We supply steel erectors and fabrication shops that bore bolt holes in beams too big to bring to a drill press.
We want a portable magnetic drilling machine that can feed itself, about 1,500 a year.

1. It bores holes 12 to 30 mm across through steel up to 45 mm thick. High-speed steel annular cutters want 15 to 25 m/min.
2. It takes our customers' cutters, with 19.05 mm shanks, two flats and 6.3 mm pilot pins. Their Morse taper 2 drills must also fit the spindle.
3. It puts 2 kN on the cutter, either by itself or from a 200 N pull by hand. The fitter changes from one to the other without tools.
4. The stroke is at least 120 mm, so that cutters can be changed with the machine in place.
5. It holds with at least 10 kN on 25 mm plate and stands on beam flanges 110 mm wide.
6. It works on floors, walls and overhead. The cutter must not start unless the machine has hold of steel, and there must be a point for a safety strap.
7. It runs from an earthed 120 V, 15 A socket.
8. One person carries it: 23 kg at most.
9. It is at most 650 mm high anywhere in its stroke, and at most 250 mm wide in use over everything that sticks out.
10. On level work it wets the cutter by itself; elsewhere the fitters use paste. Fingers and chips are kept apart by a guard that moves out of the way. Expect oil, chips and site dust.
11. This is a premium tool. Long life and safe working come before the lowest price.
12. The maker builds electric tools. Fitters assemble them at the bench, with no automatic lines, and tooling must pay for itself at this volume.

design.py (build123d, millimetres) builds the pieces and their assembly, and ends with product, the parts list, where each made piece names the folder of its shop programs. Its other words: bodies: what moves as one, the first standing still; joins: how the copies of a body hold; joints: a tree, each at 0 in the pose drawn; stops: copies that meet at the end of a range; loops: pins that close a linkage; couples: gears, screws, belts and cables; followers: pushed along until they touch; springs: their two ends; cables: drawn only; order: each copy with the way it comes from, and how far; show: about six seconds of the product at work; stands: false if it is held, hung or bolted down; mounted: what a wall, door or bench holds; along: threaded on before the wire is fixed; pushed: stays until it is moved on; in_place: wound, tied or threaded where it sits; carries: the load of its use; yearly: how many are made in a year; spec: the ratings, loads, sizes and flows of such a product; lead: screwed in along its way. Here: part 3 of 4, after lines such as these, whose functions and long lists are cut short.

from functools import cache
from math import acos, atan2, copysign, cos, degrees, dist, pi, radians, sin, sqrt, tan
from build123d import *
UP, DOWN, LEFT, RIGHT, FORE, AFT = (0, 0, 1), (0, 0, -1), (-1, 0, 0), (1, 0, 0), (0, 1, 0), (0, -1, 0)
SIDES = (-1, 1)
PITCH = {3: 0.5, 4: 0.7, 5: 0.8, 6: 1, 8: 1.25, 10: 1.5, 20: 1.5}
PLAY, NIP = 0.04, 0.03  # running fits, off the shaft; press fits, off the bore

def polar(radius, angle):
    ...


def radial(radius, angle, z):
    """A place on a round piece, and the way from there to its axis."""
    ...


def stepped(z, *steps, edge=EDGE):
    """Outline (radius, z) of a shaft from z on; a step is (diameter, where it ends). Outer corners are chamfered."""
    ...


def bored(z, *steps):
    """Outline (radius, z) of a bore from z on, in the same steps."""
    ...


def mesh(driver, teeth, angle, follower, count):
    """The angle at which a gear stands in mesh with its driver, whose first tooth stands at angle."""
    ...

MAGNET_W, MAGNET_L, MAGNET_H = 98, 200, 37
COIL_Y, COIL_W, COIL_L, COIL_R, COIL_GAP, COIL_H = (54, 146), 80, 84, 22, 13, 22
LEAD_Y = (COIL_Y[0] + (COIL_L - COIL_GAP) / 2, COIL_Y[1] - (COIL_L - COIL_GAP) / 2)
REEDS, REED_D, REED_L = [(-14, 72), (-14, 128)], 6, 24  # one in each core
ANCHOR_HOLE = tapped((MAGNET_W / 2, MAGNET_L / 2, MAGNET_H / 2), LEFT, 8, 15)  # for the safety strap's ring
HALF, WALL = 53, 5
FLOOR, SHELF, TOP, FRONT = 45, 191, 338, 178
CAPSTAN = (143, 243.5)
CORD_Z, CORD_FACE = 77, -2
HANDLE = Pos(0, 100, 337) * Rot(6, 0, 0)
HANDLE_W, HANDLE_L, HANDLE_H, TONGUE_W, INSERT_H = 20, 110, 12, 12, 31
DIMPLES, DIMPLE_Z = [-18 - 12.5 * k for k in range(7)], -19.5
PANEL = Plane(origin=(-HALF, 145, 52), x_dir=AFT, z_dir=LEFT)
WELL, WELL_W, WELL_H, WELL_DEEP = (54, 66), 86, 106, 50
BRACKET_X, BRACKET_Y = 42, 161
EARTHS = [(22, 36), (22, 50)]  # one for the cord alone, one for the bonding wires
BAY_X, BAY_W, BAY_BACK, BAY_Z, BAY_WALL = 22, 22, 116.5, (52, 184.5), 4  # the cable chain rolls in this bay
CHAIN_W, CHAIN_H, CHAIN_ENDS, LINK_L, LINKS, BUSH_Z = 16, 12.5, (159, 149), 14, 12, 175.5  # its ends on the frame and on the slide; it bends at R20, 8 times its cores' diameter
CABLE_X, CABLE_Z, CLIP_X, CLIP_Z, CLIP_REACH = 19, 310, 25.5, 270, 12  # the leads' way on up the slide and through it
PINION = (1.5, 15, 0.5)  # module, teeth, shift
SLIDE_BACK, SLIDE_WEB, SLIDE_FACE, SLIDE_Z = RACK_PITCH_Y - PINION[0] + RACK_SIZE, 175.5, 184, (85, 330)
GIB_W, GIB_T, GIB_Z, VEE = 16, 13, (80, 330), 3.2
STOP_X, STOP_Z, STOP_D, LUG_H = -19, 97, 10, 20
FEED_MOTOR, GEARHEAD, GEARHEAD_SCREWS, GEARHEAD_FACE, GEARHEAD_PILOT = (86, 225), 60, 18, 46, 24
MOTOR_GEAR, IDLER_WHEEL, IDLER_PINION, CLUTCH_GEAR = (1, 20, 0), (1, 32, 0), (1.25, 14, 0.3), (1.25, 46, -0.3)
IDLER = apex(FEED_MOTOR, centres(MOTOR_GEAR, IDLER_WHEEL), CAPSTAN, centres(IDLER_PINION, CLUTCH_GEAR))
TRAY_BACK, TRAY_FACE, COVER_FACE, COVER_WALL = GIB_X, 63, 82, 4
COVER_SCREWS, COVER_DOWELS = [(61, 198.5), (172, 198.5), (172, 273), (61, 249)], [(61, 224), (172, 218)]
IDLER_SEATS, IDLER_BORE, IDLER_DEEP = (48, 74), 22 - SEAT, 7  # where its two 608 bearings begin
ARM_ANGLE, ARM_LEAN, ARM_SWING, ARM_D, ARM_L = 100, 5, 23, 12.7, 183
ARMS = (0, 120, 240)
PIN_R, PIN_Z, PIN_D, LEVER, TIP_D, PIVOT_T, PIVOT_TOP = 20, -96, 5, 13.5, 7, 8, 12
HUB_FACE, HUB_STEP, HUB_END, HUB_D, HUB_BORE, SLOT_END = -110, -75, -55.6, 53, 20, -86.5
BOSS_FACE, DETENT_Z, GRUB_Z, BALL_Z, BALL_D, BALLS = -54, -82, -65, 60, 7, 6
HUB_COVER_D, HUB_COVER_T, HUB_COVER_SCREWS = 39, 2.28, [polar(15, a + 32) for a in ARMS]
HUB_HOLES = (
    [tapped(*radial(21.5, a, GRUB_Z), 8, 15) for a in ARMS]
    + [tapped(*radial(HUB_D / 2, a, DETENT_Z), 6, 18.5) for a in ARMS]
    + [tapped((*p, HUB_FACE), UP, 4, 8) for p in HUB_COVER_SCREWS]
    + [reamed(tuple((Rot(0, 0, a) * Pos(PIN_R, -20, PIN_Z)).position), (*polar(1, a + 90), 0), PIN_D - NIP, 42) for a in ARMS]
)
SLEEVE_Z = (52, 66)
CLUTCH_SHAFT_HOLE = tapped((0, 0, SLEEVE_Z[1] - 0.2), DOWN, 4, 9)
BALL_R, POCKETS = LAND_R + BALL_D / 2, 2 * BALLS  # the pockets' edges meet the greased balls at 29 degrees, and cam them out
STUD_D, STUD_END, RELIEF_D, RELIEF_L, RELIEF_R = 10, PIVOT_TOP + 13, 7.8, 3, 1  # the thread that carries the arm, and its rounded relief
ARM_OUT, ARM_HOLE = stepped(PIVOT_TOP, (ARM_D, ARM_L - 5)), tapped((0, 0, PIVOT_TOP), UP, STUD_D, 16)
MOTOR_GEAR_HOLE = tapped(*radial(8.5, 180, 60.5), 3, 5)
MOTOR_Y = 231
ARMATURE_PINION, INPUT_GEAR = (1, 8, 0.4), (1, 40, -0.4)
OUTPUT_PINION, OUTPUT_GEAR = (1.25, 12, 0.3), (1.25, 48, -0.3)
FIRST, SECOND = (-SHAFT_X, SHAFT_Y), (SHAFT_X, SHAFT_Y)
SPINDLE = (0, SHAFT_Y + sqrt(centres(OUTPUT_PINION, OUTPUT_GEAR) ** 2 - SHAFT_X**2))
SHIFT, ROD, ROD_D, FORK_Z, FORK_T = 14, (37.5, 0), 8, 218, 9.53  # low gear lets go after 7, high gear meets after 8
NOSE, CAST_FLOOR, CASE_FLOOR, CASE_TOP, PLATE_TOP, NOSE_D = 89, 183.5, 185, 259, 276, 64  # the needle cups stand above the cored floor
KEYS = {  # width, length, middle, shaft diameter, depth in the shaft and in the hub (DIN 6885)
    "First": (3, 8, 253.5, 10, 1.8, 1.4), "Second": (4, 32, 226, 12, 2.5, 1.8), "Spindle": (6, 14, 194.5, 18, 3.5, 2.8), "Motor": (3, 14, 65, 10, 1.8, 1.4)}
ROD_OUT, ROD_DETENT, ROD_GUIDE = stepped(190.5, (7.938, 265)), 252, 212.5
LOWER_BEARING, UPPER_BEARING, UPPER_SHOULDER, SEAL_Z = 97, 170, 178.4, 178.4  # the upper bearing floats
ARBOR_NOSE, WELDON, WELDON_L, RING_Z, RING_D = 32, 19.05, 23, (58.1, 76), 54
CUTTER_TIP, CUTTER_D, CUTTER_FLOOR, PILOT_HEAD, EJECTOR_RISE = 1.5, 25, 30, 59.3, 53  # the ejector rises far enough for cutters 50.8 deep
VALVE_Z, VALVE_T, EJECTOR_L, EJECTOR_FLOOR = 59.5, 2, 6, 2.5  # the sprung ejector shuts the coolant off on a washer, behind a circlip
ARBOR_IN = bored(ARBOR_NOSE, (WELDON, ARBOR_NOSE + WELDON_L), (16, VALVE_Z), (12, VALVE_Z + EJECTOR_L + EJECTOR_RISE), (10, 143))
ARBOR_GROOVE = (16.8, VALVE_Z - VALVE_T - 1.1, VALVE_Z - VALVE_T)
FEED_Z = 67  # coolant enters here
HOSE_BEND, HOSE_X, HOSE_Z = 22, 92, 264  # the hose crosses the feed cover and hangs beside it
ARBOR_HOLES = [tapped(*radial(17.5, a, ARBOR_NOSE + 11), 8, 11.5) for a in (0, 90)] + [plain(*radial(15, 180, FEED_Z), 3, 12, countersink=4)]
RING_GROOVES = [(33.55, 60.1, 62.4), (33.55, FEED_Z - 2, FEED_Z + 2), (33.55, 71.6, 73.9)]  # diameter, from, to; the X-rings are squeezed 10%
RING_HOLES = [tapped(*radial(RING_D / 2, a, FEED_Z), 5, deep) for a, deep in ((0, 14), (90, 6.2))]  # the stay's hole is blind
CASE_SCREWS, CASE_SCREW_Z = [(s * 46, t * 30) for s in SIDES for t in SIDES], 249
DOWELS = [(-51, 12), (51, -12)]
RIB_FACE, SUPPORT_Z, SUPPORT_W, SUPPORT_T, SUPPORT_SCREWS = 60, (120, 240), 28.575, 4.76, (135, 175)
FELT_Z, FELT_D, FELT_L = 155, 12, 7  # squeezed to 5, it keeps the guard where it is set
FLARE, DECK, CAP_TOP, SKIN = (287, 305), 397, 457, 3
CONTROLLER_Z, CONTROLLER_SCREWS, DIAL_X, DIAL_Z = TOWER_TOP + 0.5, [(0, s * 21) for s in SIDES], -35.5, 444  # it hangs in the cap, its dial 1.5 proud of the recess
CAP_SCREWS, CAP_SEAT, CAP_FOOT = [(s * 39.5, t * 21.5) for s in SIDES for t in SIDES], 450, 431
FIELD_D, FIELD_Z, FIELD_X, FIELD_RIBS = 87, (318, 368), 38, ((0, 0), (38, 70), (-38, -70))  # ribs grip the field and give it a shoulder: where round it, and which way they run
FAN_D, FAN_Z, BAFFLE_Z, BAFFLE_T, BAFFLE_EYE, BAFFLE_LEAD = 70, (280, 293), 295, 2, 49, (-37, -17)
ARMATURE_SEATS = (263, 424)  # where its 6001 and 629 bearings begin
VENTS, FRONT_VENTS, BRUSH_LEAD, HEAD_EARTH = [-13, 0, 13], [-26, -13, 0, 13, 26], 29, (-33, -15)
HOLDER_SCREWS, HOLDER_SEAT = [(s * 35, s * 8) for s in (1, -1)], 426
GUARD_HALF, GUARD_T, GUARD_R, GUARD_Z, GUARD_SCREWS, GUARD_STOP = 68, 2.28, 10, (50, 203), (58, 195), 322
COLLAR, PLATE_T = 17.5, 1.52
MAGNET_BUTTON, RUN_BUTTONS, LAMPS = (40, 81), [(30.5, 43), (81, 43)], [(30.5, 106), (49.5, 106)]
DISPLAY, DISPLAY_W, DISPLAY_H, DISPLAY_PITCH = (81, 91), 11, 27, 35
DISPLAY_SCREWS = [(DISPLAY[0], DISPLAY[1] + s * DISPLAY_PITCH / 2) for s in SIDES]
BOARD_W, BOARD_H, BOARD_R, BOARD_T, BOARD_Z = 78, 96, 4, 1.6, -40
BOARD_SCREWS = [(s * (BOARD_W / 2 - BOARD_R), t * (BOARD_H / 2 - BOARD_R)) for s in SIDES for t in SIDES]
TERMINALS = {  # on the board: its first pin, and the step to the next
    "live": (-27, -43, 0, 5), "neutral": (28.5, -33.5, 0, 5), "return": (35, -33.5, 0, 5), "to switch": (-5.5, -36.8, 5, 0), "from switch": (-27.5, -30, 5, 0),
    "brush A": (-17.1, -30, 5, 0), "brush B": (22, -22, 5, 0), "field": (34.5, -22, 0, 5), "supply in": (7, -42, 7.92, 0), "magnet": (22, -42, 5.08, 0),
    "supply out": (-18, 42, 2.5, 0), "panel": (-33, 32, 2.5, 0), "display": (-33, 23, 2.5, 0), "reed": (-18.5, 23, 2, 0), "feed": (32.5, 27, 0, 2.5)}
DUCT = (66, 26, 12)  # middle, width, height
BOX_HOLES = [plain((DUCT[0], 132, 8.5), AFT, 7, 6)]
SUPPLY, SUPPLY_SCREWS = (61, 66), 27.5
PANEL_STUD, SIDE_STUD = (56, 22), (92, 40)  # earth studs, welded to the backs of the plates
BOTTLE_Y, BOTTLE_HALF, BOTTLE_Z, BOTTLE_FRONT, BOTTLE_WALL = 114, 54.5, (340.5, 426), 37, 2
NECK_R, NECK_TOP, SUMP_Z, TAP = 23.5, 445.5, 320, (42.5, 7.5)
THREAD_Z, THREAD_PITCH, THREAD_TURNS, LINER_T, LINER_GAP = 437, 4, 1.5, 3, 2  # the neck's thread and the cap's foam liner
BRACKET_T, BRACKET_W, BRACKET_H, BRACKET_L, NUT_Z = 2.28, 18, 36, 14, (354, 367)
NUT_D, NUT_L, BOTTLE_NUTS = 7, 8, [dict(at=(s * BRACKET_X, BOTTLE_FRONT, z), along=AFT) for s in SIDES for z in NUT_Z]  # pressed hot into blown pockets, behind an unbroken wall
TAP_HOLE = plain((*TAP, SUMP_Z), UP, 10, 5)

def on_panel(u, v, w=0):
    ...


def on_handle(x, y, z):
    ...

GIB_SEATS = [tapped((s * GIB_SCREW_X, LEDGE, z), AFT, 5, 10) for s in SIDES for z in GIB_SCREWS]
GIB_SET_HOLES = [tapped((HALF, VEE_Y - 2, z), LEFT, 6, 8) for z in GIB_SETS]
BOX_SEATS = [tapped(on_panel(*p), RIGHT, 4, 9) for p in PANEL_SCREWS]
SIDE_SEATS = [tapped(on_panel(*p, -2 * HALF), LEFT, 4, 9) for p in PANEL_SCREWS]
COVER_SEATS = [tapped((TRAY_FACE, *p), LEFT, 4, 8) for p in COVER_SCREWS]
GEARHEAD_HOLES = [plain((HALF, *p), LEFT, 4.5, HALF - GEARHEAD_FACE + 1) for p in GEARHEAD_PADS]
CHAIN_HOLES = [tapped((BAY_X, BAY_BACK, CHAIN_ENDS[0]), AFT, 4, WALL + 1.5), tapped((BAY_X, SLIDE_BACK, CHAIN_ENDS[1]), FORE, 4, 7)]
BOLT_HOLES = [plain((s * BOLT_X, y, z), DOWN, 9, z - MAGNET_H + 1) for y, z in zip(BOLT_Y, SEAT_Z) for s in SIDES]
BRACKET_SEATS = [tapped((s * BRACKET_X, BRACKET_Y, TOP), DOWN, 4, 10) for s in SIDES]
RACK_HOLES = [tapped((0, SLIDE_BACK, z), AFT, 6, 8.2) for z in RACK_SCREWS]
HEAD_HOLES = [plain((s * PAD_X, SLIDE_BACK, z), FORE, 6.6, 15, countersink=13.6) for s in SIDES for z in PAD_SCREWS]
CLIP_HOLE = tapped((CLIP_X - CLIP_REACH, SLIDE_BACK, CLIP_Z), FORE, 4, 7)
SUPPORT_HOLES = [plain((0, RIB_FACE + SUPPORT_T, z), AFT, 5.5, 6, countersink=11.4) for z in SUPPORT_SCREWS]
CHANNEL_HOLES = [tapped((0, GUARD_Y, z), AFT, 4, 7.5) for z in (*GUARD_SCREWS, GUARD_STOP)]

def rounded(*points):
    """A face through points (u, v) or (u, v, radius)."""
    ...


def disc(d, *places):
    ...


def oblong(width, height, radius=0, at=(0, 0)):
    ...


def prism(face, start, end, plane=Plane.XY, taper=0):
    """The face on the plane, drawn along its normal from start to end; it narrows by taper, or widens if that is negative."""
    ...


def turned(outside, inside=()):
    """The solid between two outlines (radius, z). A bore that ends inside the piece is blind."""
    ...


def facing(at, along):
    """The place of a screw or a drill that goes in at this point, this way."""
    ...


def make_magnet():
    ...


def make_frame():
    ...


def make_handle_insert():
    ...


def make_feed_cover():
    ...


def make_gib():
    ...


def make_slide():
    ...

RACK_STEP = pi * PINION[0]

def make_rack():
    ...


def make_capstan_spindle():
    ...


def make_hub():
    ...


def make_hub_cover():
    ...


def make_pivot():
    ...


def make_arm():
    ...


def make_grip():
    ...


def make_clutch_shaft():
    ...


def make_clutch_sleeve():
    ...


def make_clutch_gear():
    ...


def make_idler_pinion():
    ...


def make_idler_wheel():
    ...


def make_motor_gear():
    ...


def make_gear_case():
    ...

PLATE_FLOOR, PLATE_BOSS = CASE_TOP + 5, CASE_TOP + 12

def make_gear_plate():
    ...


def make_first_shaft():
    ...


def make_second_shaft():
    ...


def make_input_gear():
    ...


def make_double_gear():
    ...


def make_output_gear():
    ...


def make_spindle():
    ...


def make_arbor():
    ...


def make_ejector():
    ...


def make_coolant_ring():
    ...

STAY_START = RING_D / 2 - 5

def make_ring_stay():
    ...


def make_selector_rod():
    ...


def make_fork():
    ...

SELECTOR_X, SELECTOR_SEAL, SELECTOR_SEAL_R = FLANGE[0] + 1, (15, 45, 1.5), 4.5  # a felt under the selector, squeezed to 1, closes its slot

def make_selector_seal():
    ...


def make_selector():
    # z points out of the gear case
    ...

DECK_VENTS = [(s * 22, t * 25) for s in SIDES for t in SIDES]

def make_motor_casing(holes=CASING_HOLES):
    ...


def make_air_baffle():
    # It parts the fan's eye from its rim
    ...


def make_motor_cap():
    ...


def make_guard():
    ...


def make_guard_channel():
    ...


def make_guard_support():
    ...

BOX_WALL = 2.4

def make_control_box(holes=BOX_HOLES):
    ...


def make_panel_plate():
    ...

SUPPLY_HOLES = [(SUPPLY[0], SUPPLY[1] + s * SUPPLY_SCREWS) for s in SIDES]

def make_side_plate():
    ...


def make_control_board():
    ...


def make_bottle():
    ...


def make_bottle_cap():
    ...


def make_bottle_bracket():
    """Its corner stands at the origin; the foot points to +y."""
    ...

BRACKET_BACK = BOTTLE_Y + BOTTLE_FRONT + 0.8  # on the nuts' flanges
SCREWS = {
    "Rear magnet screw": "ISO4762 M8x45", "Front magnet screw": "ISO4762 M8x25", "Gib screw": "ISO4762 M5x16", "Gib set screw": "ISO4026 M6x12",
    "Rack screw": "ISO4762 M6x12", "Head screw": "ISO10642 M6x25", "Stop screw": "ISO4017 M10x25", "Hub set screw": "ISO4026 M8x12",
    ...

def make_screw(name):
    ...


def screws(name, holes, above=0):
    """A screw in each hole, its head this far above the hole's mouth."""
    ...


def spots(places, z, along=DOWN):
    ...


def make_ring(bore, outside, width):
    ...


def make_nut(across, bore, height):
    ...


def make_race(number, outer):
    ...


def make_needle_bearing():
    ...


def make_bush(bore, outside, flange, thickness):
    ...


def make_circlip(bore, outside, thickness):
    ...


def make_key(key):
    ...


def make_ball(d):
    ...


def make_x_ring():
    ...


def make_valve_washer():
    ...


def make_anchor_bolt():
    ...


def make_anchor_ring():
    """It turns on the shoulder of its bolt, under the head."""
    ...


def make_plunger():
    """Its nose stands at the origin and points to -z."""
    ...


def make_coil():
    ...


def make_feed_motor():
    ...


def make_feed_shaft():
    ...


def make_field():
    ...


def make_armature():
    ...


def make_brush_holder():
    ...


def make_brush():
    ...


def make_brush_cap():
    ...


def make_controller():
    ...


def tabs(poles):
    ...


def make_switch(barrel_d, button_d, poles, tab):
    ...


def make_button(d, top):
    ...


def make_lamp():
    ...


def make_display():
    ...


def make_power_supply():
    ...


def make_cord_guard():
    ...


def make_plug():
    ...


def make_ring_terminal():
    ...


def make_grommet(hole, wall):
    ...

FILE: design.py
def make_cable_clip():
    """Its screw stands at the origin; the cable runs along y."""
    eye = (CLIP_REACH, 5.2)
    with BuildPart() as clip:
        add([prism(disc(10.4, eye), -5, 5, Plane.XZ), prism(oblong(CLIP_REACH + 5, 10, at=(CLIP_REACH / 2 - 2.5, 0)), 0, 2.4)])
        add([prism(disc(8, eye), -5, 5, Plane.XZ), prism(disc(4.4), 0, 2.4)], mode=Mode.SUBTRACT)
    return clip.part


def make_chain_end():
    """Its screw stands at the origin; the chain runs along y."""
    with BuildPart() as end:
        add(prism(oblong(CHAIN_W, LINK_L), 0, CHAIN_H))
        add([prism(oblong(CHAIN_W - 5, LINK_L), 2, CHAIN_H), prism(disc(4.4), 0, 2)], mode=Mode.SUBTRACT)
    return end.part


def make_cable_tie():
    with BuildPart() as tie:
        add([make_ring(8, 10.6, 4.8), prism(oblong(5, 6, at=(6.8, 0)), 0, 4.8)])
    return tie.part


def make_bearing_sleeve():
    with BuildPart() as sleeve:
        add(turned(bored(0, (28.3, 9)), bored(0, (25.4, 8), (20, 9))))
    return sleeve.part


def make_weld_stud():
    return turned(bored(0, (9, 1), (4, 10)))


def make_blind_nut():
    with BuildPart() as nut:
        add([turned([(NUT_D / 2 - 0.16, 0.5 - NUT_L), (NUT_D / 2 + NIP, 0)]), prism(disc(9), 0, 0.8)])
        add(prism(disc(4), -6, 0.8), mode=Mode.SUBTRACT)
    return nut.part


def make_vent_valve():
    """Its rim lies against the inside of the bottle's cap; its stem goes up through the wall."""
    return turned(bored(-1.2, (14, 0), (4, 2.5), (6, 4)))


TAP_Z = -14  # its plug, under the sump

def make_tap():
    with BuildPart() as tap:
        add(turned([*bored(-32, (6, -22), (13, -6), (9, -2), (12, 0), (7.2, 5)), (4.3, 5), (3, 8)], bored(-32, (4, 8))))
        add(prism(disc(7.04, (0, TAP_Z)), -5, 8, Plane.YZ), mode=Mode.SUBTRACT)
    return tap.part


def make_tap_lever():
    with BuildPart() as lever:
        add(prism(disc(7, (0, TAP_Z)), -4.9, 12, Plane.YZ))
        add(prism(oblong(9, 29, 3, (0, TAP_Z - 9)), 9, 17, Plane.YZ))
        add(prism(disc(4), -30, 0), mode=Mode.SUBTRACT)
    return lever.part


def make_barb():
    with BuildPart() as barb:
        add(turned(bored(-5, (5, 0), (8, 3), (6, 13)), bored(-5, (2.5, 13))))
    return barb.part

def make_cutter():
    top = ARBOR_NOSE + WELDON_L
    with BuildPart() as cutter:
        add(turned([(CUTTER_D / 2 - 2, CUTTER_TIP), (CUTTER_D / 2, CUTTER_TIP + 0.5), *bored(CUTTER_TIP + 2, (CUTTER_D, ARBOR_NOSE - 1), (WELDON - 0.03, top))],
                   [(CUTTER_D / 2 - 4, CUTTER_TIP + 0.5), *bored(CUTTER_TIP + 2, (CUTTER_D - 8, CUTTER_FLOOR), (6.4, top))]))
        with PolarLocations(CUTTER_D / 2, 6):
            add(prism(oblong(4.5, 4.5), CUTTER_TIP, ARBOR_NOSE - 4), mode=Mode.SUBTRACT)  # flutes
            add(prism(rounded((-2, CUTTER_TIP - 1), (8, CUTTER_TIP - 1), (-2, CUTTER_TIP + 4)), -6, 1, Plane.YZ), mode=Mode.SUBTRACT)  # teeth
        with PolarLocations(13, 2, angular_range=180):
            add(prism(oblong(10, 20), ARBOR_NOSE + 6, ARBOR_NOSE + 16), mode=Mode.SUBTRACT)  # Weldon flats
    return cutter.part


def make_pilot():
    with BuildPart() as pilot:
        add(turned([(0.3, 0), *bored(3, (6.3, ARBOR_NOSE + WELDON_L), (8, PILOT_HEAD))]))
        add(prism(oblong(2, 8, at=(3.4, 0)), 0, ARBOR_NOSE + WELDON_L - 2), mode=Mode.SUBTRACT)  # lets the coolant by
    return pilot.part


SPRING_Z = VALVE_Z + EJECTOR_FLOOR
SPRING_D, SPRING_WIRE, SPRING_L = 9.4, 0.8, ARBOR_IN[-1][1] - SPRING_Z


def make_pilot_spring():
    return make_ring(SPRING_D - 2 * SPRING_WIRE, SPRING_D, SPRING_L)


def across(at, angle=0):
    """The place of a piece whose z is the product's x."""
    return Plane(origin=(0, *at), x_dir=FORE, z_dir=RIGHT).location * Rot(0, 0, angle)


HEAD, BOTTLE, BOX = Pos(0, MOTOR_Y), Pos(0, BOTTLE_Y), PANEL.location
HUB = across(CAPSTAN, ARM_ANGLE)
IDLER_ANGLE = mesh(CAPSTAN, CLUTCH_GEAR[1], ARM_ANGLE, IDLER, IDLER_PINION[1])
IDLER_AT, FEED_AT = across(IDLER, IDLER_ANGLE), across(FEED_MOTOR, mesh(IDLER, IDLER_WHEEL[1], IDLER_ANGLE, FEED_MOTOR, MOTOR_GEAR[1]))
ARMS_AT = [HUB * Rot(0, 0, a) * Pos(PIN_R, 0, PIN_Z) * Rot(0, 90 + ARM_LEAN, 0) for a in ARMS]
PLUNGERS_AT = [HUB * facing(*radial(10.25, a, DETENT_Z)) for a in ARMS] + [HEAD * facing((ROD[0] + ROD_D / 2 + 0.3, ROD[1], ROD_DETENT), LEFT)]
BALLS_AT = [HUB * Rot(0, 0, 360 * k / BALLS) * Pos(BALL_R, 0, BALL_Z) for k in range(BALLS)]
FIRST_AT, SECOND_AT, NOSE_AT = HEAD * Pos(*FIRST), HEAD * Pos(*SECOND), HEAD * Pos(*SPINDLE)
SPINDLE_AT = NOSE_AT * Rot(0, 0, mesh(SECOND, OUTPUT_PINION[1], 0, SPINDLE, OUTPUT_GEAR[1]))
ARMATURE_AT = HEAD * Rot(0, 0, mesh(FIRST, INPUT_GEAR[1], 0, (0, 0), ARMATURE_PINION[1]))
RACES = [("608", [across(IDLER) * Pos(0, 0, x) for x in IDLER_SEATS]), ("6001", [HEAD * Pos(0, 0, ARMATURE_SEATS[0])]), ("629", [HEAD * Pos(0, 0, ARMATURE_SEATS[1])]),
         ("16004", [NOSE_AT * Pos(0, 0, UPPER_BEARING)]), ("6205", [NOSE_AT * Pos(0, 0, LOWER_BEARING)])]
FACE, SIDE, BOARD = BOX * Pos(0, 0, COLLAR + PLATE_T), BOX * Pos(0, 0, -2 * HALF), BOX * Pos(*WELL, BOARD_Z)
SELECTOR_AT = HEAD * Plane(origin=(SELECTOR_X, ROD[1], FORK_Z), x_dir=FORE, z_dir=RIGHT).location
ANCHOR_AT = Plane(origin=ANCHOR_HOLE["at"], x_dir=FORE, z_dir=RIGHT).location
TAP_AT, PLUG_AT = BOTTLE * Pos(*TAP, SUMP_Z - 1.5), facing((0, -215, 13.5), AFT)
EARTHS_AT = [*[Pos(*p, FLOOR) * Rot(0, 0, 90) for p in EARTHS], HEAD * Pos(*HEAD_EARTH, PLATE_FLOOR)]
STUDS_AT = [BOX * Pos(*PANEL_STUD, COLLAR) * Rot(180, 0, -90), SIDE * Pos(*SIDE_STUD)]
LUGS_AT = EARTHS_AT + [place * Pos(0, 0, 1) for place in STUDS_AT]
CLIP_AT, *CHAIN_AT = [Plane(origin=hole["at"], x_dir=RIGHT, z_dir=-Vector(hole["along"])).location for hole in (CLIP_HOLE, *CHAIN_HOLES)]
BUSH_AT = facing((BAY_X, BAY_BACK, BUSH_Z), AFT)
BOTH = [Rot(0, 0, 0), Rot(0, 0, 180)]


def races(number, outer):
    return [place * make_race(number, outer) for place in dict(RACES)[number]]


if __name__ == "__main__":
    arm, ball, bracket, coil, gib, grip, pivot = make_arm(), make_ball(BALL_D), make_bottle_bracket(), make_coil(), make_gib(), make_grip(), make_pivot()
    assembly = Compound(children=[
        Pos(0, 0, 0) * make_magnet(),  # Magnet-1
        *[Pos(0, y) * coil for y in COIL_Y],  # Coil
        *[Pos(*at, MAGNET_H - REED_L) * turned(stepped(0, (REED_D, REED_L))) for at in REEDS],  # Reed switch
        ANCHOR_AT * make_anchor_bolt(),  # Anchor bolt-1
        ANCHOR_AT * make_anchor_ring(),  # Anchor ring-1
        Pos(0, 0, 0) * make_frame(),  # Frame-1
        *screws("Rear magnet screw", BOLT_HOLES[:2]),  # Rear magnet screw
        *screws("Front magnet screw", BOLT_HOLES[2:]),  # Front magnet screw
        HANDLE * make_handle_insert(),  # Handle insert-1
        *screws("Insert screw", [dict(at=on_handle(s * (HANDLE_W / 2 - 1), y, DIMPLE_Z), along=(-s, 0, 0)) for s in SIDES for y in (DIMPLES[1], DIMPLES[-2])]),  # Insert screw
        *[place * gib for place in (Pos(0, 0, sum(GIB_Z)) * Rot(0, 180, 0), Pos(0, 0, 0))],  # Gib
        *screws("Gib screw", GIB_SEATS, GIB_T - 5.5),  # Gib screw
        *screws("Gib set screw", GIB_SET_HOLES, 6),  # Gib set screw
        *[facing(hole["at"], LEFT) * make_nut(10, 6, 3) for hole in GIB_SET_HOLES],  # Gib nut
        Pos(0, 0, 0) * make_slide(),  # Slide-1
        Pos(0, 0, 0) * make_rack(),  # Rack-1
        *screws("Rack screw", RACK_HOLES, SLIDE_WEB - SLIDE_BACK),  # Rack screw
        *screws("Head screw", HEAD_HOLES, -0.1),  # Head screw
        Plane(origin=(STOP_X, SLIDE_FACE, STOP_Z), x_dir=UP, z_dir=FORE).location * make_screw("Stop screw"),  # Stop screw-1
        CLIP_AT * make_cable_clip(),  # Cable clip-1
        *[place * make_chain_end() for place in CHAIN_AT],  # Chain end
        *screws("Clip screw", CHAIN_HOLES, 2) + screws("Clip screw", [CLIP_HOLE], 2.4),  # Clip screw
        facing((CABLE_X, SLIDE_FACE, CABLE_Z), AFT) * make_grommet(12, SLIDE_FACE - SLIDE_BACK),  # Cable sleeve-1
        facing((BOSS_FACE, *CAPSTAN), RIGHT) * make_bush(20, 23, 30, 1.5),  # Left bush-1
        facing((HALF, *CAPSTAN), LEFT) * make_bush(30, 34, 42, 2),  # Right bush-1
        HUB * make_capstan_spindle(),  # Capstan spindle-1
        HUB * make_hub(),  # Hub-1
        *[HUB * s for s in screws("Hub set screw", HUB_HOLES[:3], -2.1)],  # Hub set screw
        HUB * Pos(0, 0, HUB_FACE - HUB_COVER_T) * make_hub_cover(),  # Hub cover-1
        *[HUB * s for s in screws("Hub cover screw", spots(HUB_COVER_SCREWS, HUB_FACE, UP), HUB_COVER_T)],  # Hub cover screw
        *[place * pivot for place in ARMS_AT],  # Pivot
        *[place * Pos(0, 15, 0) * Rot(90, 0, 0) * turned(stepped(0, (PIN_D, 30))) for place in ARMS_AT],  # Pivot pin
        *[place * arm for place in ARMS_AT],  # Arm
        *[place * grip for place in ARMS_AT],  # Grip
        HUB * make_clutch_shaft(),  # Clutch shaft-1
        HUB * make_clutch_sleeve(),  # Clutch sleeve-1
        HUB * Pos(0, 0, SLEEVE_Z[1]) * make_ring(4.3, 12, 1),  # Sleeve washer-1
        *[HUB * s for s in screws("Sleeve screw", [CLUTCH_SHAFT_HOLE], 1.2)],  # Sleeve screw
        *[place * make_plunger() for place in PLUNGERS_AT[:3]],  # Plunger
        *[place * Pos(0, 0, 0.75) * make_ball(3.5) for place in PLUNGERS_AT[:3]],  # Plunger ball
        *[place * ball for place in BALLS_AT],  # Clutch ball
        HUB * make_clutch_gear(),  # Clutch gear-1
        *[place * make_circlip(28.6, 36, 1.5) for place in (HUB * Pos(0, 0, 65.15), SPINDLE_AT * Pos(0, 0, 76.15))],  # Circlip 30
        IDLER_AT * make_idler_pinion(),  # Idler pinion-1
        IDLER_AT * make_idler_wheel(),  # Idler wheel-1
        *races("608", False),  # Idler bearing inner
        *races("608", True),  # Idler bearing outer
        across(FEED_MOTOR) * make_feed_motor(),  # Feed motor-1
        FEED_AT * make_feed_shaft(),  # Feed motor shaft-1
        *screws("Gearhead screw", GEARHEAD_HOLES),  # Gearhead screw
        FEED_AT * make_key("Motor"),  # Motor key-1
        FEED_AT * make_motor_gear(),  # Motor gear-1
        *[FEED_AT * s for s in screws("Gear set screw", [MOTOR_GEAR_HOLE], 0.5)],  # Gear set screw
        Pos(0, 0, 0) * make_feed_cover(),  # Feed cover-1
        *[across(p) * Pos(0, 0, TRAY_FACE - 7) * turned(stepped(0, (4, 12))) for p in COVER_DOWELS],  # Cover dowel
        *screws("Cover screw", COVER_SEATS, COVER_FACE - TRAY_FACE),  # Cover screw
        HEAD * make_gear_case(),  # Gear case-1
        NOSE_AT * Pos(0, 0, SEAL_Z) * make_ring(20, 35, 7),  # Spindle seal-1
        *races("16004", False),  # Upper bearing inner
        *races("16004", True),  # Upper bearing outer
        *races("6205", False),  # Lower bearing inner
        *races("6205", True),  # Lower bearing outer
        NOSE_AT * Pos(0, 0, LOWER_BEARING - 2.05) * make_circlip(46, 55, 2),  # Nose circlip-1
        SPINDLE_AT * make_spindle(),  # Spindle-1
        SPINDLE_AT * Pos(0, 0, LOWER_BEARING + 15.05) * make_circlip(23.9, 30, 1.2),  # Circlip 25-1
        SPINDLE_AT * make_key("Spindle"),  # Spindle key-1
        SPINDLE_AT * make_output_gear(),  # Output gear-1
        SPINDLE_AT * Pos(0, 0, 203.05) * make_circlip(17, 22, 1.2),  # Circlip 18-1
        *[place * end * make_needle_bearing() for end in (Pos(0, 0, CASE_FLOOR) * Rot(180, 0, 0), Pos(0, 0, CASE_TOP)) for place in (FIRST_AT, SECOND_AT)],  # Needle bearing
        FIRST_AT * make_first_shaft(),  # First shaft-1
        FIRST_AT * make_key("First"),  # First key-1
        FIRST_AT * make_input_gear(),  # Input gear-1
        SECOND_AT * make_second_shaft(),  # Second shaft-1
        SECOND_AT * make_key("Second"),  # Second key-1
        SECOND_AT * make_double_gear(),  # Double gear-1
        HEAD * make_fork(),  # Fork-1
        HEAD * Pos(*ROD) * make_selector_rod(),  # Selector rod-1
        PLUNGERS_AT[3] * make_plunger(),  # Selector plunger-1
        PLUNGERS_AT[3] * Pos(0, 0, 0.75) * make_ball(3.5),  # Selector plunger ball-1
        SELECTOR_AT * make_selector(),  # Selector-1
        SELECTOR_AT * Pos(0, 0, -SELECTOR_SEAL[2]) * make_selector_seal(),  # Selector seal-1
        SELECTOR_AT * Pos(0, 0, 3) * make_screw("Selector screw"),  # Selector screw-1
        *[HEAD * Pos(*p, CASE_TOP - 7) * turned(stepped(0, (4, 12))) for p in DOWELS],  # Dowel
        HEAD * make_gear_plate(),  # Gear plate-1
        *races("6001", False),  # Fan bearing inner
        *races("6001", True),  # Fan bearing outer
        *races("629", False),  # Top bearing inner
        *races("629", True),  # Top bearing outer
        HEAD * Pos(0, 0, ARMATURE_SEATS[1]) * make_bearing_sleeve(),  # Bearing sleeve-1
        ARMATURE_AT * make_armature(),  # Armature-1
        HEAD * make_air_baffle(),  # Air baffle-1
        HEAD * make_field(),  # Field-1
        *[HEAD * s for s in screws("Field screw", spots([(FIELD_X, 0), (-FIELD_X, 0)], FIELD_Z[0], UP))],  # Field screw
        HEAD * make_motor_casing(),  # Motor casing-1
        *[HEAD * s for s in screws("Case screw", spots(CASE_SCREWS, CASE_SCREW_Z, UP))],  # Case screw
        *[HEAD * side * make_brush_holder() for side in BOTH],  # Brush holder
        *[HEAD * s for s in screws("Holder screw", spots(HOLDER_SCREWS, HOLDER_SEAT))],  # Holder screw
        *[HEAD * side * make_brush() for side in BOTH],  # Brush
        *[HEAD * side * make_brush_cap() for side in BOTH],  # Brush cap
        HEAD * make_controller(),  # Speed controller-1
        *[HEAD * s for s in screws("Controller screw", spots(CONTROLLER_SCREWS, CONTROLLER_Z, UP))],  # Controller screw
        HEAD * make_motor_cap(),  # Motor cap-1
        *[HEAD * s for s in screws("Cap screw", spots(CAP_SCREWS, CAP_SEAT))],  # Cap screw
        SPINDLE_AT * make_arbor(),  # Arbor-1
        NOSE_AT * make_coolant_ring(),  # Coolant ring-1
        *[NOSE_AT * Pos(0, 0, (start + end) / 2) * make_x_ring() for _, start, end in RING_GROOVES[::2]],  # Ring seal
        NOSE_AT * make_ring_stay(),  # Ring stay-1

        NOSE_AT * facing(RING_HOLES[0]["at"], LEFT) * make_barb(),  # Hose barb-1
        SPINDLE_AT * make_cutter(),  # Cutter-1
        *[SPINDLE_AT * s for s in screws("Cutter screw", ARBOR_HOLES[:2], 0.5)],  # Cutter screw
        SPINDLE_AT * make_pilot(),  # Pilot-1
        SPINDLE_AT * make_ejector(),  # Ejector-1
        SPINDLE_AT * Pos(0, 0, VALVE_Z - VALVE_T) * make_valve_washer(),  # Valve washer-1
        SPINDLE_AT * Pos(0, 0, ARBOR_GROOVE[1] + 0.05) * make_circlip(12.8, ARBOR_GROOVE[0], 1),  # Arbor circlip-1

        SPINDLE_AT * Pos(0, 0, SPRING_Z) * make_pilot_spring(),  # Pilot spring-1
        HEAD * make_guard_support(),  # Guard support-1
        *[HEAD * s for s in screws("Support screw", SUPPORT_HOLES, -0.1)],  # Support screw
        HEAD * facing((0, RIB_FACE, FELT_Z), AFT) * prism(disc(FELT_D), 0, FELT_L),  # Guard felt-1
        HEAD * make_guard_channel(),  # Guard channel-1
        HEAD * make_guard(),  # Guard-1
        *[HEAD * s for s in screws("Guard screw", CHANNEL_HOLES[1:2], GUARD_T)],  # Guard screw
        *[HEAD * s for s in screws("Guard stop screw", CHANNEL_HOLES[:1], GUARD_T) + screws("Guard stop screw", CHANNEL_HOLES[2:])],  # Guard stop screw
        BOX * make_control_box(),  # Control box-1
        BOX * facing(BOX_HOLES[0]["at"], AFT) * make_grommet(7, BOX_WALL),  # Lead grommet-1
        BOARD * make_control_board(),  # Control board-1
        *[BOARD * s for s in screws("Board screw", spots(BOARD_SCREWS, BOARD_T))],  # Board screw
        BOX * Pos(0, 0, COLLAR) * make_panel_plate(),  # Panel plate-1
        *screws("Panel screw", BOX_SEATS, COLLAR + PLATE_T),  # Panel screw
        FACE * Pos(*MAGNET_BUTTON) * make_switch(30, 26, 1, 6.3),  # Magnet switch-1
        FACE * Pos(*MAGNET_BUTTON) * make_button(26, 3),  # Magnet button-1
        FACE * Pos(*MAGNET_BUTTON, -PLATE_T - 3) * make_nut(33, 30, 3),  # Magnet switch nut-1
        *[FACE * Pos(*p) * make_switch(22, 14.5, 2, 2.8) for p in RUN_BUTTONS],  # Run switch
        *[FACE * Pos(*p) * make_button(14.5, 5.5) for p in RUN_BUTTONS],  # Run button
        *[FACE * Pos(*p, -PLATE_T - 3) * make_nut(25, 22, 3) for p in RUN_BUTTONS],  # Run switch nut
        *[FACE * Pos(*p) * make_lamp() for p in LAMPS],  # Lamp
        *[FACE * Pos(*p, -PLATE_T - 2) * make_nut(10, 8, 2) for p in LAMPS],  # Lamp nut
        BOX * Pos(*DISPLAY, COLLAR) * make_display(),  # Load display-1
        *[FACE * s for s in screws("Display screw", spots(DISPLAY_SCREWS, 0))],  # Display screw
        SIDE * Pos(0, 0, -PLATE_T) * make_side_plate(),  # Side plate-1
        *screws("Side screw", SIDE_SEATS, PLATE_T),  # Side screw
        SIDE * Pos(*SUPPLY) * make_power_supply(),  # Power supply-1
        *[SIDE * Pos(*p, -PLATE_T - 0.5) * make_ring(3.2, 7, 0.5) for p in SUPPLY_HOLES],  # Supply washer
        *[SIDE * s for s in screws("Supply screw", spots(SUPPLY_HOLES, -PLATE_T, UP), 0.5)],  # Supply screw
        facing((0, CORD_FACE, CORD_Z), FORE) * make_cord_guard(),  # Cord guard-1
        PLUG_AT * make_plug(),  # Plug-1
        *[place * make_weld_stud() for place in STUDS_AT],  # Earth stud
        *[place * make_ring_terminal() for place in LUGS_AT],  # Earth terminal
        *[place * Pos(0, 0, 0.8) * make_ring(4.1, 7.6, 0.9) for place in LUGS_AT],  # Earth washer
        *[place * Pos(0, 0, 1.7) * make_screw("Earth screw") for place in EARTHS_AT],  # Earth screw
        *[place * Pos(0, 0, 1.7) * make_nut(7, 4, 3.2) for place in LUGS_AT[3:]],  # Earth nut
        BUSH_AT * make_grommet(12, WALL),  # Cable bush-1
        BUSH_AT * Pos(0, 0, -WALL - 6.3) * make_cable_tie(),  # Cable tie-1
        BOTTLE * make_bottle(),  # Bottle-1
        BOTTLE * Pos(0, 0, NECK_TOP + LINER_GAP - LINER_T) * make_ring(40, 50, LINER_T),  # Cap liner-1
        BOTTLE * make_bottle_cap(),  # Bottle cap-1
        BOTTLE * Pos(0, 0, NECK_TOP + LINER_GAP) * make_vent_valve(),  # Vent valve-1
        *[BOTTLE * facing(**nut) * make_blind_nut() for nut in BOTTLE_NUTS],  # Bottle nut
        *[Pos(s * BRACKET_X, BRACKET_BACK, TOP) * bracket for s in SIDES],  # Bottle bracket
        *[BOTTLE * s for s in screws("Bottle screw", BOTTLE_NUTS, 0.8 + BRACKET_T)],  # Bottle screw
        *screws("Bracket screw", BRACKET_SEATS, BRACKET_T),  # Bracket screw
        BOTTLE * facing(TAP_HOLE["at"], UP) * make_grommet(10, BOTTLE_WALL),  # Tap grommet-1
        TAP_AT * make_tap(),  # Tap-1
        TAP_AT * make_tap_lever(),  # Tap lever-1
    ])


def made(material, finish, *names, **more):
    return {name: {"folder": name.lower().replace(" ", "_"), "material": material, "finish": finish, **more} for name in names}


def threaded(*threads):
    """A thread is (male, diameter, pitch, from, to)."""
    return {"threads": [dict(zip(("male", "d", "pitch", "from", "to"), thread)) for thread in threads]} if threads else {}


def bought(name, material, finish, *threads, **more):
    return {"bought": name, "material": material, "finish": finish, **threaded(*threads), **more}


def each(name, count):
    return [f"{name}-{k + 1}" for k in range(count)]


def one(*names):
    return [name if name[-1].isdigit() and "-" in name else f"{name}-1" for name in names]


def point(place, *at):
    return list((place * Pos(*at or (0, 0, 0))).position)


def way(place, direction):
    return list((place * Pos(*direction)).position - place.position)


def put(names, side, travel):
    return {"put": [names] if isinstance(names, str) else names, "from": list(side), "travel": travel}


def hinge(name, on, place, axis=UP, **more):
    return {"name": name, "type": "hinge", "on": on, "moves": name, "at": point(place), "axis": way(place, axis), **more}


def slide(name, on, place, axis, span, **more):
    return {**hinge(name, on, place, axis, **more), "type": "slide", "range": list(span)}


def geared(follower, driver, copies, wheel, pinion):
    return {"follows": follower, "drive": driver, "ratio": -pinion[1] / wheel[1], "between": one(*copies)}


def race(name, count=1):
    return [f"{name} bearing inner-{count}", f"{name} bearing outer-{count}"]


PAINT, SHELL, GREY = "#e4e4e2 paint", "#dcdcda plastic", "#a09c9c plastic"
STEPPER = "geared stepper motor NEMA 23, 24 V 1 A, gearhead 60 x 60, 1:15, pilot 24, keyed shaft 10, 8 N m"
SWITCH = "panel push button 30 mm, latching, flush, 125 V 20 A 1.5 hp"
EYE = "swivelling eye bolt M8 x 13, ring turns to the pull, 300 kg in every direction"
PUSH = "steel push button 22 mm, momentary, raised, one make and one break contact, 24 V"  # either one stops the motor and leaves the magnet on
PLUNGER, LIGHT_PLUNGER = "sprung ball detent screw M6 x 14, steel, heavy spring, 28 to 40 N", "sprung ball detent screw M6 x 14, steel, 7 to 14 N"
BRUSH, LAMP, TAP_NAME = "motor carbon brush 7 x 17 x 17 with spring, holder and cap", "panel indicator lamp 8 mm, LED, 24 V DC", "plug tap for coolant, barbed 7.2 mm bung, 6 mm barb"
CASE_STEEL = "case-hardening steel 16MnCr5"
DETENT_BALLS = each("Plunger ball", 3) + one("Selector plunger ball")
OUTWARD = [way(HUB, (*polar(1, a), 0)) for a in ARMS]
DEGREES_A_MM = 360 / (RACK_STEP * PINION[1]) * CLUTCH_GEAR[1] / IDLER_PINION[1] * IDLER_WHEEL[1] / MOTOR_GEAR[1]  # at the feed motor

def cable(d, colour, *points):
    """Its points are (x, y, z) on the frame, or (x, y, z, body); it passes each in the direction from the one before to the next."""
    ends = [points[0], *points, points[-1]]
    return {"d": d, "finish": colour, "through": [[(*p[3:], "frame")[0], list(p[:3]), list((Vector(b[:3]) - Vector(a[:3])).normalized())] for a, p, b in zip(ends, points, ends[2:])]}


def hose(d, colour, *corners):
    """Its corners are given like a cable's points; it rounds each in an arc of HOSE_BEND."""
    at, bodies = [Vector(c[:3]) for c in corners], [(*c[3:], "frame")[0] for c in corners]
    ways = [(b - a).normalized() for a, b in zip(at, at[1:])]
    through = [(bodies[0], at[0], ways[0])]
    for body, p, a, b in zip(bodies[1:], at[1:], ways, ways[1:]):
        half = radians(a.get_angle(b)) / 2
        leg, inward = HOSE_BEND * tan(half), HOSE_BEND * (1 / cos(half) - 1)
        through += [(body, p - a * leg, a), (body, p + (b - a).normalized() * inward, (a + b).normalized()), (body, p + b * leg, b)]
    through.append((bodies[-1], at[-1], ways[-1]))
    return {"d": d, "finish": colour, "through": [[body, list(p), list(along)] for body, p, along in through]}


def pad(terminal, pin=0):
    """The way of a wire up from its pad on the board."""
    x, y, dx, dy = TERMINALS[terminal]
    return [point(BOARD, x + pin * dx, y + pin * dy, z) for z in (BOARD_T, 18.5)]


def slot(side, row, lane):
    """The way of a wire out of the control box, at the front (-1) or the rear (1), and round to its back."""
    u, v, w = WELL[0] + side * WELL_W / 2, WELL[1] + 20 * row + 3.5 * (lane % 3 - 1), -19 - 4 * (lane // 3)
    turn = [on_panel(u - 7 * side, v, w), on_panel(u + 3 * side, v, w), on_panel(u + 7 * side, v, w - 10), on_panel(u + 7 * side, v, -WELL_DEEP - 4)]
    return turn + [on_panel(36, v, -WELL_DEEP - 6)] * (side < 0)


def in_head(*points):
    return [(x, y + MOTOR_Y, z, "head") for x, y, z in points]


BLACK, WHITE, GREEN, RED, BLUE, BROWN = (f"{colour} plastic" for colour in ("black", "white", "green", "red", "blue", "brown"))
CORD_END, SHEATH_END, SHEATH_TOP = (0, 25, CORD_Z), (BAY_X, BAY_BACK - 20, BUSH_Z), (CABLE_X, -30, CABLE_Z)
PAST_FIELD = [SHEATH_TOP, (32, -24, CABLE_Z), (41, -22, FIELD_Z[0]), (41, -22, FIELD_Z[1]), (35, -19, 386)]
CORD_LUG, BOND_LUG, HEAD_LUG, PANEL_LUG, SIDE_LUG = [point(place, 0, 16, 2.25) for place in LUGS_AT]
CLIP_Y, CHAIN_Y = SLIDE_BACK - 5.2, (BAY_BACK + CHAIN_H / 2, SLIDE_BACK - CHAIN_H / 2)
FIXED_END, MOVING_END = (BAY_X, CHAIN_Y[0], CHAIN_ENDS[0] - LINK_L / 2), (BAY_X, CHAIN_Y[1], CHAIN_ENDS[1] - LINK_L / 2, "head")
CHAIN_R = (CHAIN_Y[1] - CHAIN_Y[0]) / 2
LOOP_Z = (FIXED_END[2] + MOVING_END[2] + pi * CHAIN_R - LINKS * LINK_L) / 2
FEED_LEAD = [on_panel(DUCT[0], v, BOX_HOLES[0]["at"][2]) for v in (122, 136, FEED_MOTOR[1] - 80.2)]
coil_lead = lambda k, x: [(x, LEAD_Y[k], FLOOR + 3), (x, LEAD_Y[k], MAGNET_H), (x, LEAD_Y[k], COIL_H)]
reed_lead = lambda k, x: [(REEDS[k][0] + x, REEDS[k][1], z) for z in (FLOOR + 3, MAGNET_H)]
supply_lead = lambda k: [point(SIDE, SUPPLY[0] + 7.62 * (k - 2), SUPPLY[1] - 32, z) for z in (36, 16)]  # its terminals are L, N, earth, -V, +V
behind = lambda at, deep: [point(FACE, *at, z) for z in (-deep - 2, -deep)]
MAGNET_TABS, FORWARD_TABS, REVERSE_TABS = [[behind((u + x, v + y), 32) for x, y in tabs(poles)] for (u, v), poles in zip((MAGNET_BUTTON, *RUN_BUTTONS), (1, 2, 2))]
PANEL_LEADS = [FORWARD_TABS[2], REVERSE_TABS[3], *FORWARD_TABS[:2], *REVERSE_TABS[:2], *[behind((u + 1.5 * s, v), 18) for u, v in LAMPS for s in SIDES]]
TAP_BARB = point(TAP_AT, 0, 0, -23)
CABLES = [
    cable(9.5, "black rubber", point(PLUG_AT, 0, 0, 46), point(PLUG_AT, 0, 0, 56), (0, -128, 50), (0, -92, CORD_Z), (0, -60, CORD_Z), CORD_END),
    cable(3, BLACK, *pad("live"), *slot(1, -1, 0)[:3], CORD_END),
    cable(3, WHITE, *pad("neutral"), *slot(1, -1, 1)[:3], CORD_END),
    cable(3, GREEN, CORD_END, (0, 31, 70), (-4, 36, 54), CORD_LUG),
    cable(1.6, GREEN, BOND_LUG, (2, 54, 54), (10, 70, 70), *supply_lead(2)),
    cable(1.6, GREEN, BOND_LUG, (0, 50, 54), (10, 56, 80), (30, 56, 116), SIDE_LUG),
    cable(1.6, GREEN, BOND_LUG, (0, 46, 56), *slot(1, 0, 1)[::-1], on_panel(PANEL_STUD[0] + 28, PANEL_STUD[1] + 4, 8), PANEL_LUG),
    cable(2.4, GREEN, BOND_LUG, (2, 52, 52), (8, 70, 70), (10, 92, 160), SHEATH_END),
    *[cable(2.4, colour, *pad(name), *slot(-1, 0, k), (10, 94, 162), SHEATH_END) for k, (name, colour) in enumerate((("brush A", BROWN), ("brush B", BLACK), ("field", BLUE), ("return", WHITE)))],
    cable(8, "black rubber", SHEATH_END, (BAY_X, BAY_BACK, BUSH_Z), (BAY_X, CHAIN_Y[0], CHAIN_ENDS[0] + LINK_L / 2), FIXED_END),
    cable(CHAIN_H, BLACK, FIXED_END, (BAY_X, CHAIN_Y[0], LOOP_Z), (BAY_X, sum(CHAIN_Y) / 2, LOOP_Z - CHAIN_R), (BAY_X, CHAIN_Y[1], LOOP_Z, "head"), MOVING_END),
    cable(8, "black rubber", MOVING_END, (BAY_X, CHAIN_Y[1], CHAIN_ENDS[1] + LINK_L, "head"), *[(CLIP_X, CLIP_Y, CLIP_Z + up, "head") for up in (-12, 12)],
          (CABLE_X, CLIP_Y - 3, CABLE_Z - 10, "head"), *[(CABLE_X, y, CABLE_Z, "head") for y in (SLIDE_BACK, SLIDE_FACE)], *in_head(SHEATH_TOP)),
    cable(2.4, GREEN, *in_head(SHEATH_TOP, (8, -33, 301), (-24, -27, 301), (*BAFFLE_LEAD, BAFFLE_Z + 3), (*BAFFLE_LEAD, BAFFLE_Z - 4), (-43, -7, 278), (-38, 10, 271)), (*HEAD_LUG, "head")),
    cable(2.4, BROWN, *in_head(*PAST_FIELD, (BRUSH_LEAD, -5, 388), (BRUSH_LEAD, 0, DECK - SKIN), (BRUSH_LEAD, 0, DECK + 0.5))),
    cable(2.4, BLACK, *in_head(*PAST_FIELD, (0, -28, 388), (-BRUSH_LEAD, -5, 388), (-BRUSH_LEAD, 0, DECK - SKIN), (-BRUSH_LEAD, 0, DECK + 0.5))),
    cable(2.4, BLUE, *in_head(SHEATH_TOP, (18, -26, CABLE_Z))),
    cable(2.4, RED, *in_head((-20, 22, FIELD_Z[1] + 14), (*DECK_VENTS[1], DECK), (-22, 22, CONTROLLER_Z))),
    cable(2.4, WHITE, *in_head(*PAST_FIELD, (*DECK_VENTS[2], DECK - SKIN), (*DECK_VENTS[2], DECK + 5), (22, -22, CONTROLLER_Z))),
    *[cable(1.6, colour, *pad("magnet", k), *slot(1, -1, 3 + k), (3, 70, 60), *coil_lead(k, 1.2)) for k, colour in enumerate((BLUE, RED))],
    cable(1.6, BLACK, *coil_lead(0, -1.2)[::-1], *coil_lead(1, -1.2)),  # the coils lie in series
    *[cable(1.6, colour, *pad("supply in", k), *slot(-1, -1, k), *supply_lead(k)) for k, colour in enumerate((BLACK, WHITE))],
    *[cable(1.6, colour, *pad("supply out", k), *slot(-1, 1, k), *supply_lead(4 - k)) for k, colour in enumerate((RED, BLUE))],
    cable(1.3, WHITE, *pad("reed", 0), *slot(1, 0, 3), (-8, 50, 55), *reed_lead(0, -0.8)),
    cable(1.3, WHITE, *pad("reed", 1), *slot(1, 0, 4), (-8, 50, 55), reed_lead(0, 2.4)[0], *reed_lead(1, 0.8)),
    cable(1.3, WHITE, *reed_lead(0, 0.8)[::-1], *reed_lead(1, -0.8)),  # the reed switches lie in series
    *[cable(3, BLACK, *pad(name), *lead) for name, lead in zip(("to switch", "from switch"), MAGNET_TABS)],
    *[cable(1.3, (RED, BLUE)[k % 2], *pad("panel", k), *lead) for k, lead in enumerate(PANEL_LEADS)],
    cable(1.3, RED, *FORWARD_TABS[3][::-1], *REVERSE_TABS[2]),  # the two break contacts lie in series with the relays' coils
    *[cable(1.3, colour, *pad("display", k), *behind((DISPLAY[0] + 2.5 * k - 3.75, DISPLAY[1]), 7.6 + PLATE_T)) for k, colour in enumerate((RED, BLUE, WHITE, GREEN))],
    *[cable(1.1, colour, *pad("feed", k), on_panel(DUCT[0], 112, 4), FEED_LEAD[0]) for k, colour in enumerate((BLACK, GREEN, RED, BLUE))],
    cable(3.6, "black rubber", *FEED_LEAD),

    # The coolant hose, PVC 7 x 5, is cut 490 long: it is still slack with the head down, and passes behind the guard's edge
    hose(7, "clear", TAP_BARB, (*TAP_BARB[:2], HOSE_Z), (TAP_BARB[0], 68, HOSE_Z), (HOSE_X, 82, HOSE_Z), (HOSE_X, 145, FEED_Z, "head"), (52, 195, FEED_Z, "head"),
         *[(*point(NOSE_AT, RING_D / 2 + out, 0, FEED_Z), "head") for out in (42, 4)]),
]

product = {
    "name": "Magnetic drilling machine with automatic feed",
    "yearly": 1500,
    "pieces": {
        **made("mild steel S235", "zinc steel", "Magnet", "Guard support"),
        **made("phosphor bronze", "bronze", "Fork"),
        **made("mild steel S235", "zinc steel", "Ring stay", **threaded((True, 5, 0.8, [0, STAY_START, FEED_Z], [0, STAY_START + 8, FEED_Z]))),
        **made("aluminium A356", PAINT, "Frame", "Feed cover", "Gear case", "Gear plate"),
        **made("aluminium 6063-T6", "anodised aluminium", "Slide", "Guard channel"),
        **made("aluminium 6061-T6", "anodised aluminium", "Coolant ring", **threaded(*[(False, 5, 0.8, h["at"], list(Vector(h["at"]) + Vector(h["along"]) * h["tap_depth"])) for h in RING_HOLES])),
        **made("aluminium 5052-H32", PAINT, "Guard", "Panel plate", "Side plate"),
        **made("brass C360", "brass", "Gib", "Ejector"),
        **made("felt", "grey felt", "Selector seal"),
        **made("steel C45", "blackened steel", "Rack", "Selector rod"),

        **made("steel C45", "nickel", "Arm", **threaded((False, STUD_D, PITCH[STUD_D], [0, 0, PIVOT_TOP], [0, 0, PIVOT_TOP + ARM_HOLE["tap_depth"]]))),
        **made("alloy steel 42CrMo4", "nickel", "Pivot", **threaded((True, STUD_D, PITCH[STUD_D], [0, 0, PIVOT_TOP + RELIEF_L], [0, 0, STUD_END]))),
        **made("aluminium 7075-T6", "anodised aluminium", "Hub"),
        **made("structural steel S355", "nickel", "Hub cover"),
        **made("structural steel S355", "zinc steel", "Bottle bracket"),
        **made(CASE_STEEL, "hardened steel", "Capstan spindle", "Clutch shaft", "Clutch sleeve", "Clutch gear", "Idler pinion", "Idler wheel", "Motor gear",
               "First shaft", "Second shaft", "Input gear", "Double gear", "Output gear", "Spindle", "Arbor"),
        **made("PA6-GF30 V0", SHELL, "Motor casing", "Motor cap", "Air baffle", "Control box"),
        **made("PA6-GF30", GREY, "Selector"),
        **made("TPE", GREY, "Grip"),
        **made("TPE", SHELL, "Handle insert"),
        **made("HDPE", "#f0f0ec plastic", "Bottle"),
        **made("PP", SHELL, "Bottle cap"),
        **made("spring steel", "steel", "Pilot spring"),
        **made("FR4", "green", "Control board"),
        **{name: {"bought": size} for name, size in SCREWS.items()},
        **{f"{name} bearing {ring}": {"bought": f"BEARING {number}"} for ring in ("inner", "outer")
           for name, number in (("Idler", 608), ("Fan", 6001), ("Top", 629), ("Lower", 6205))},
        **{name: bought("sealed ball bearing 16004, 20 x 42 x 8", "bearing steel", "bright steel") for name in ("Upper bearing inner", "Upper bearing outer")},
        **{f"{name} key": bought(f"feather key DIN 6885 A {k[0]} x {k[0]} x {k[1]}", "steel C45", "bright steel") for name, k in KEYS.items()},
        "Gib nut": {"bought": "ISO4035 M6"}, "Pivot pin": {"bought": "ISO2338 5x30"}, "Dowel": {"bought": "ISO2338 4x12"}, "Cover dowel": {"bought": "ISO2338 4x12"},
        "Clutch ball": {"bought": "BALL 7"}, "Earth nut": {"bought": "ISO4032 M4"}, "Supply washer": {"bought": "ISO7089 M3"},
        "Sleeve washer": bought("large washer ISO 7093 M4, 4.3 x 12 x 1", "steel", "zinc steel"),
        "Circlip 30": bought("shaft circlip DIN 471 30 x 1.5, groove 28.6 x 1.6", "spring steel", "blackened steel", flexible=True),
        "Circlip 25": bought("shaft circlip DIN 471 25 x 1.2, groove 23.9 x 1.3", "spring steel", "blackened steel", flexible=True),
        "Circlip 18": bought("shaft circlip DIN 471 18 x 1.2, groove 17 x 1.3", "spring steel", "blackened steel", flexible=True),
        "Nose circlip": bought("bore circlip DIN 472 52 x 2, groove 55 x 2.15", "spring steel", "blackened steel", flexible=True),
        "Arbor circlip": bought("bore circlip DIN 472 16 x 1, groove 16.8 x 1.1", "spring steel", "blackened steel", flexible=True),
        "Valve washer": bought("rubber-covered sealing washer 8.5 x 16.6 x 2 for a 16 bore, NBR on a stainless core 13.6 across", "rubber NBR", "black rubber"),
        "Ring seal": bought("X-ring 30 x 2 for a turning shaft, NBR, greased", "rubber NBR", "black rubber"),
        "Anchor bolt": bought(EYE, "alloy steel 42CrMo4", "zinc steel", (True, 8, 1.25, [0, 0, -13], [0, 0, 0])),
        "Anchor ring": bought(EYE, "alloy steel 42CrMo4", "zinc steel"),
        "Reed switch": bought("reed switch, potted, 6 x 24, make contact, 24 V 0.5 A", "PBT", "black plastic", grams=3),
        "Chain end": bought("end bracket of a closed cable chain 16 x 12.5, R20", "PA6", "black plastic"),
        "Lead grommet": bought("rubber grommet for a 7 mm hole, 7 x 3.5, 2.4 mm panel", "rubber", "black rubber"),
        "Left bush": bought("flanged composite bush 20 x 23 x 16.5, flange 30", "steel-backed bronze and PTFE", "bronze"),
        "Right bush": bought("flanged composite bush 30 x 34 x 16, flange 42", "steel-backed bronze and PTFE", "bronze"),
        "Needle bearing": bought("needle roller bearing with closed cup, 8 x 12 x 10", "bearing steel", "bright steel"),
        "Spindle seal": bought("oil seal DIN 3760 A 20 x 35 x 7, NBR", "rubber NBR", "black rubber"),
        **{name: bought(kind, "mild steel", "blackened steel", (True, 6, 1, [0, 0, 0], [0, 0, 14])) for name, kind in (("Plunger", PLUNGER), ("Selector plunger", LIGHT_PLUNGER))},
        "Plunger ball": bought(PLUNGER, "hardened steel", "hardened steel"), "Selector plunger ball": bought(LIGHT_PLUNGER, "hardened steel", "hardened steel"),
        "Bearing sleeve": bought("rubber sleeve for a 629 bearing, 25.4 x 28.3 x 9, NBR", "rubber NBR", "black rubber"),
        "Guard felt": bought("felt plug 12 x 7", "felt", "grey felt"),
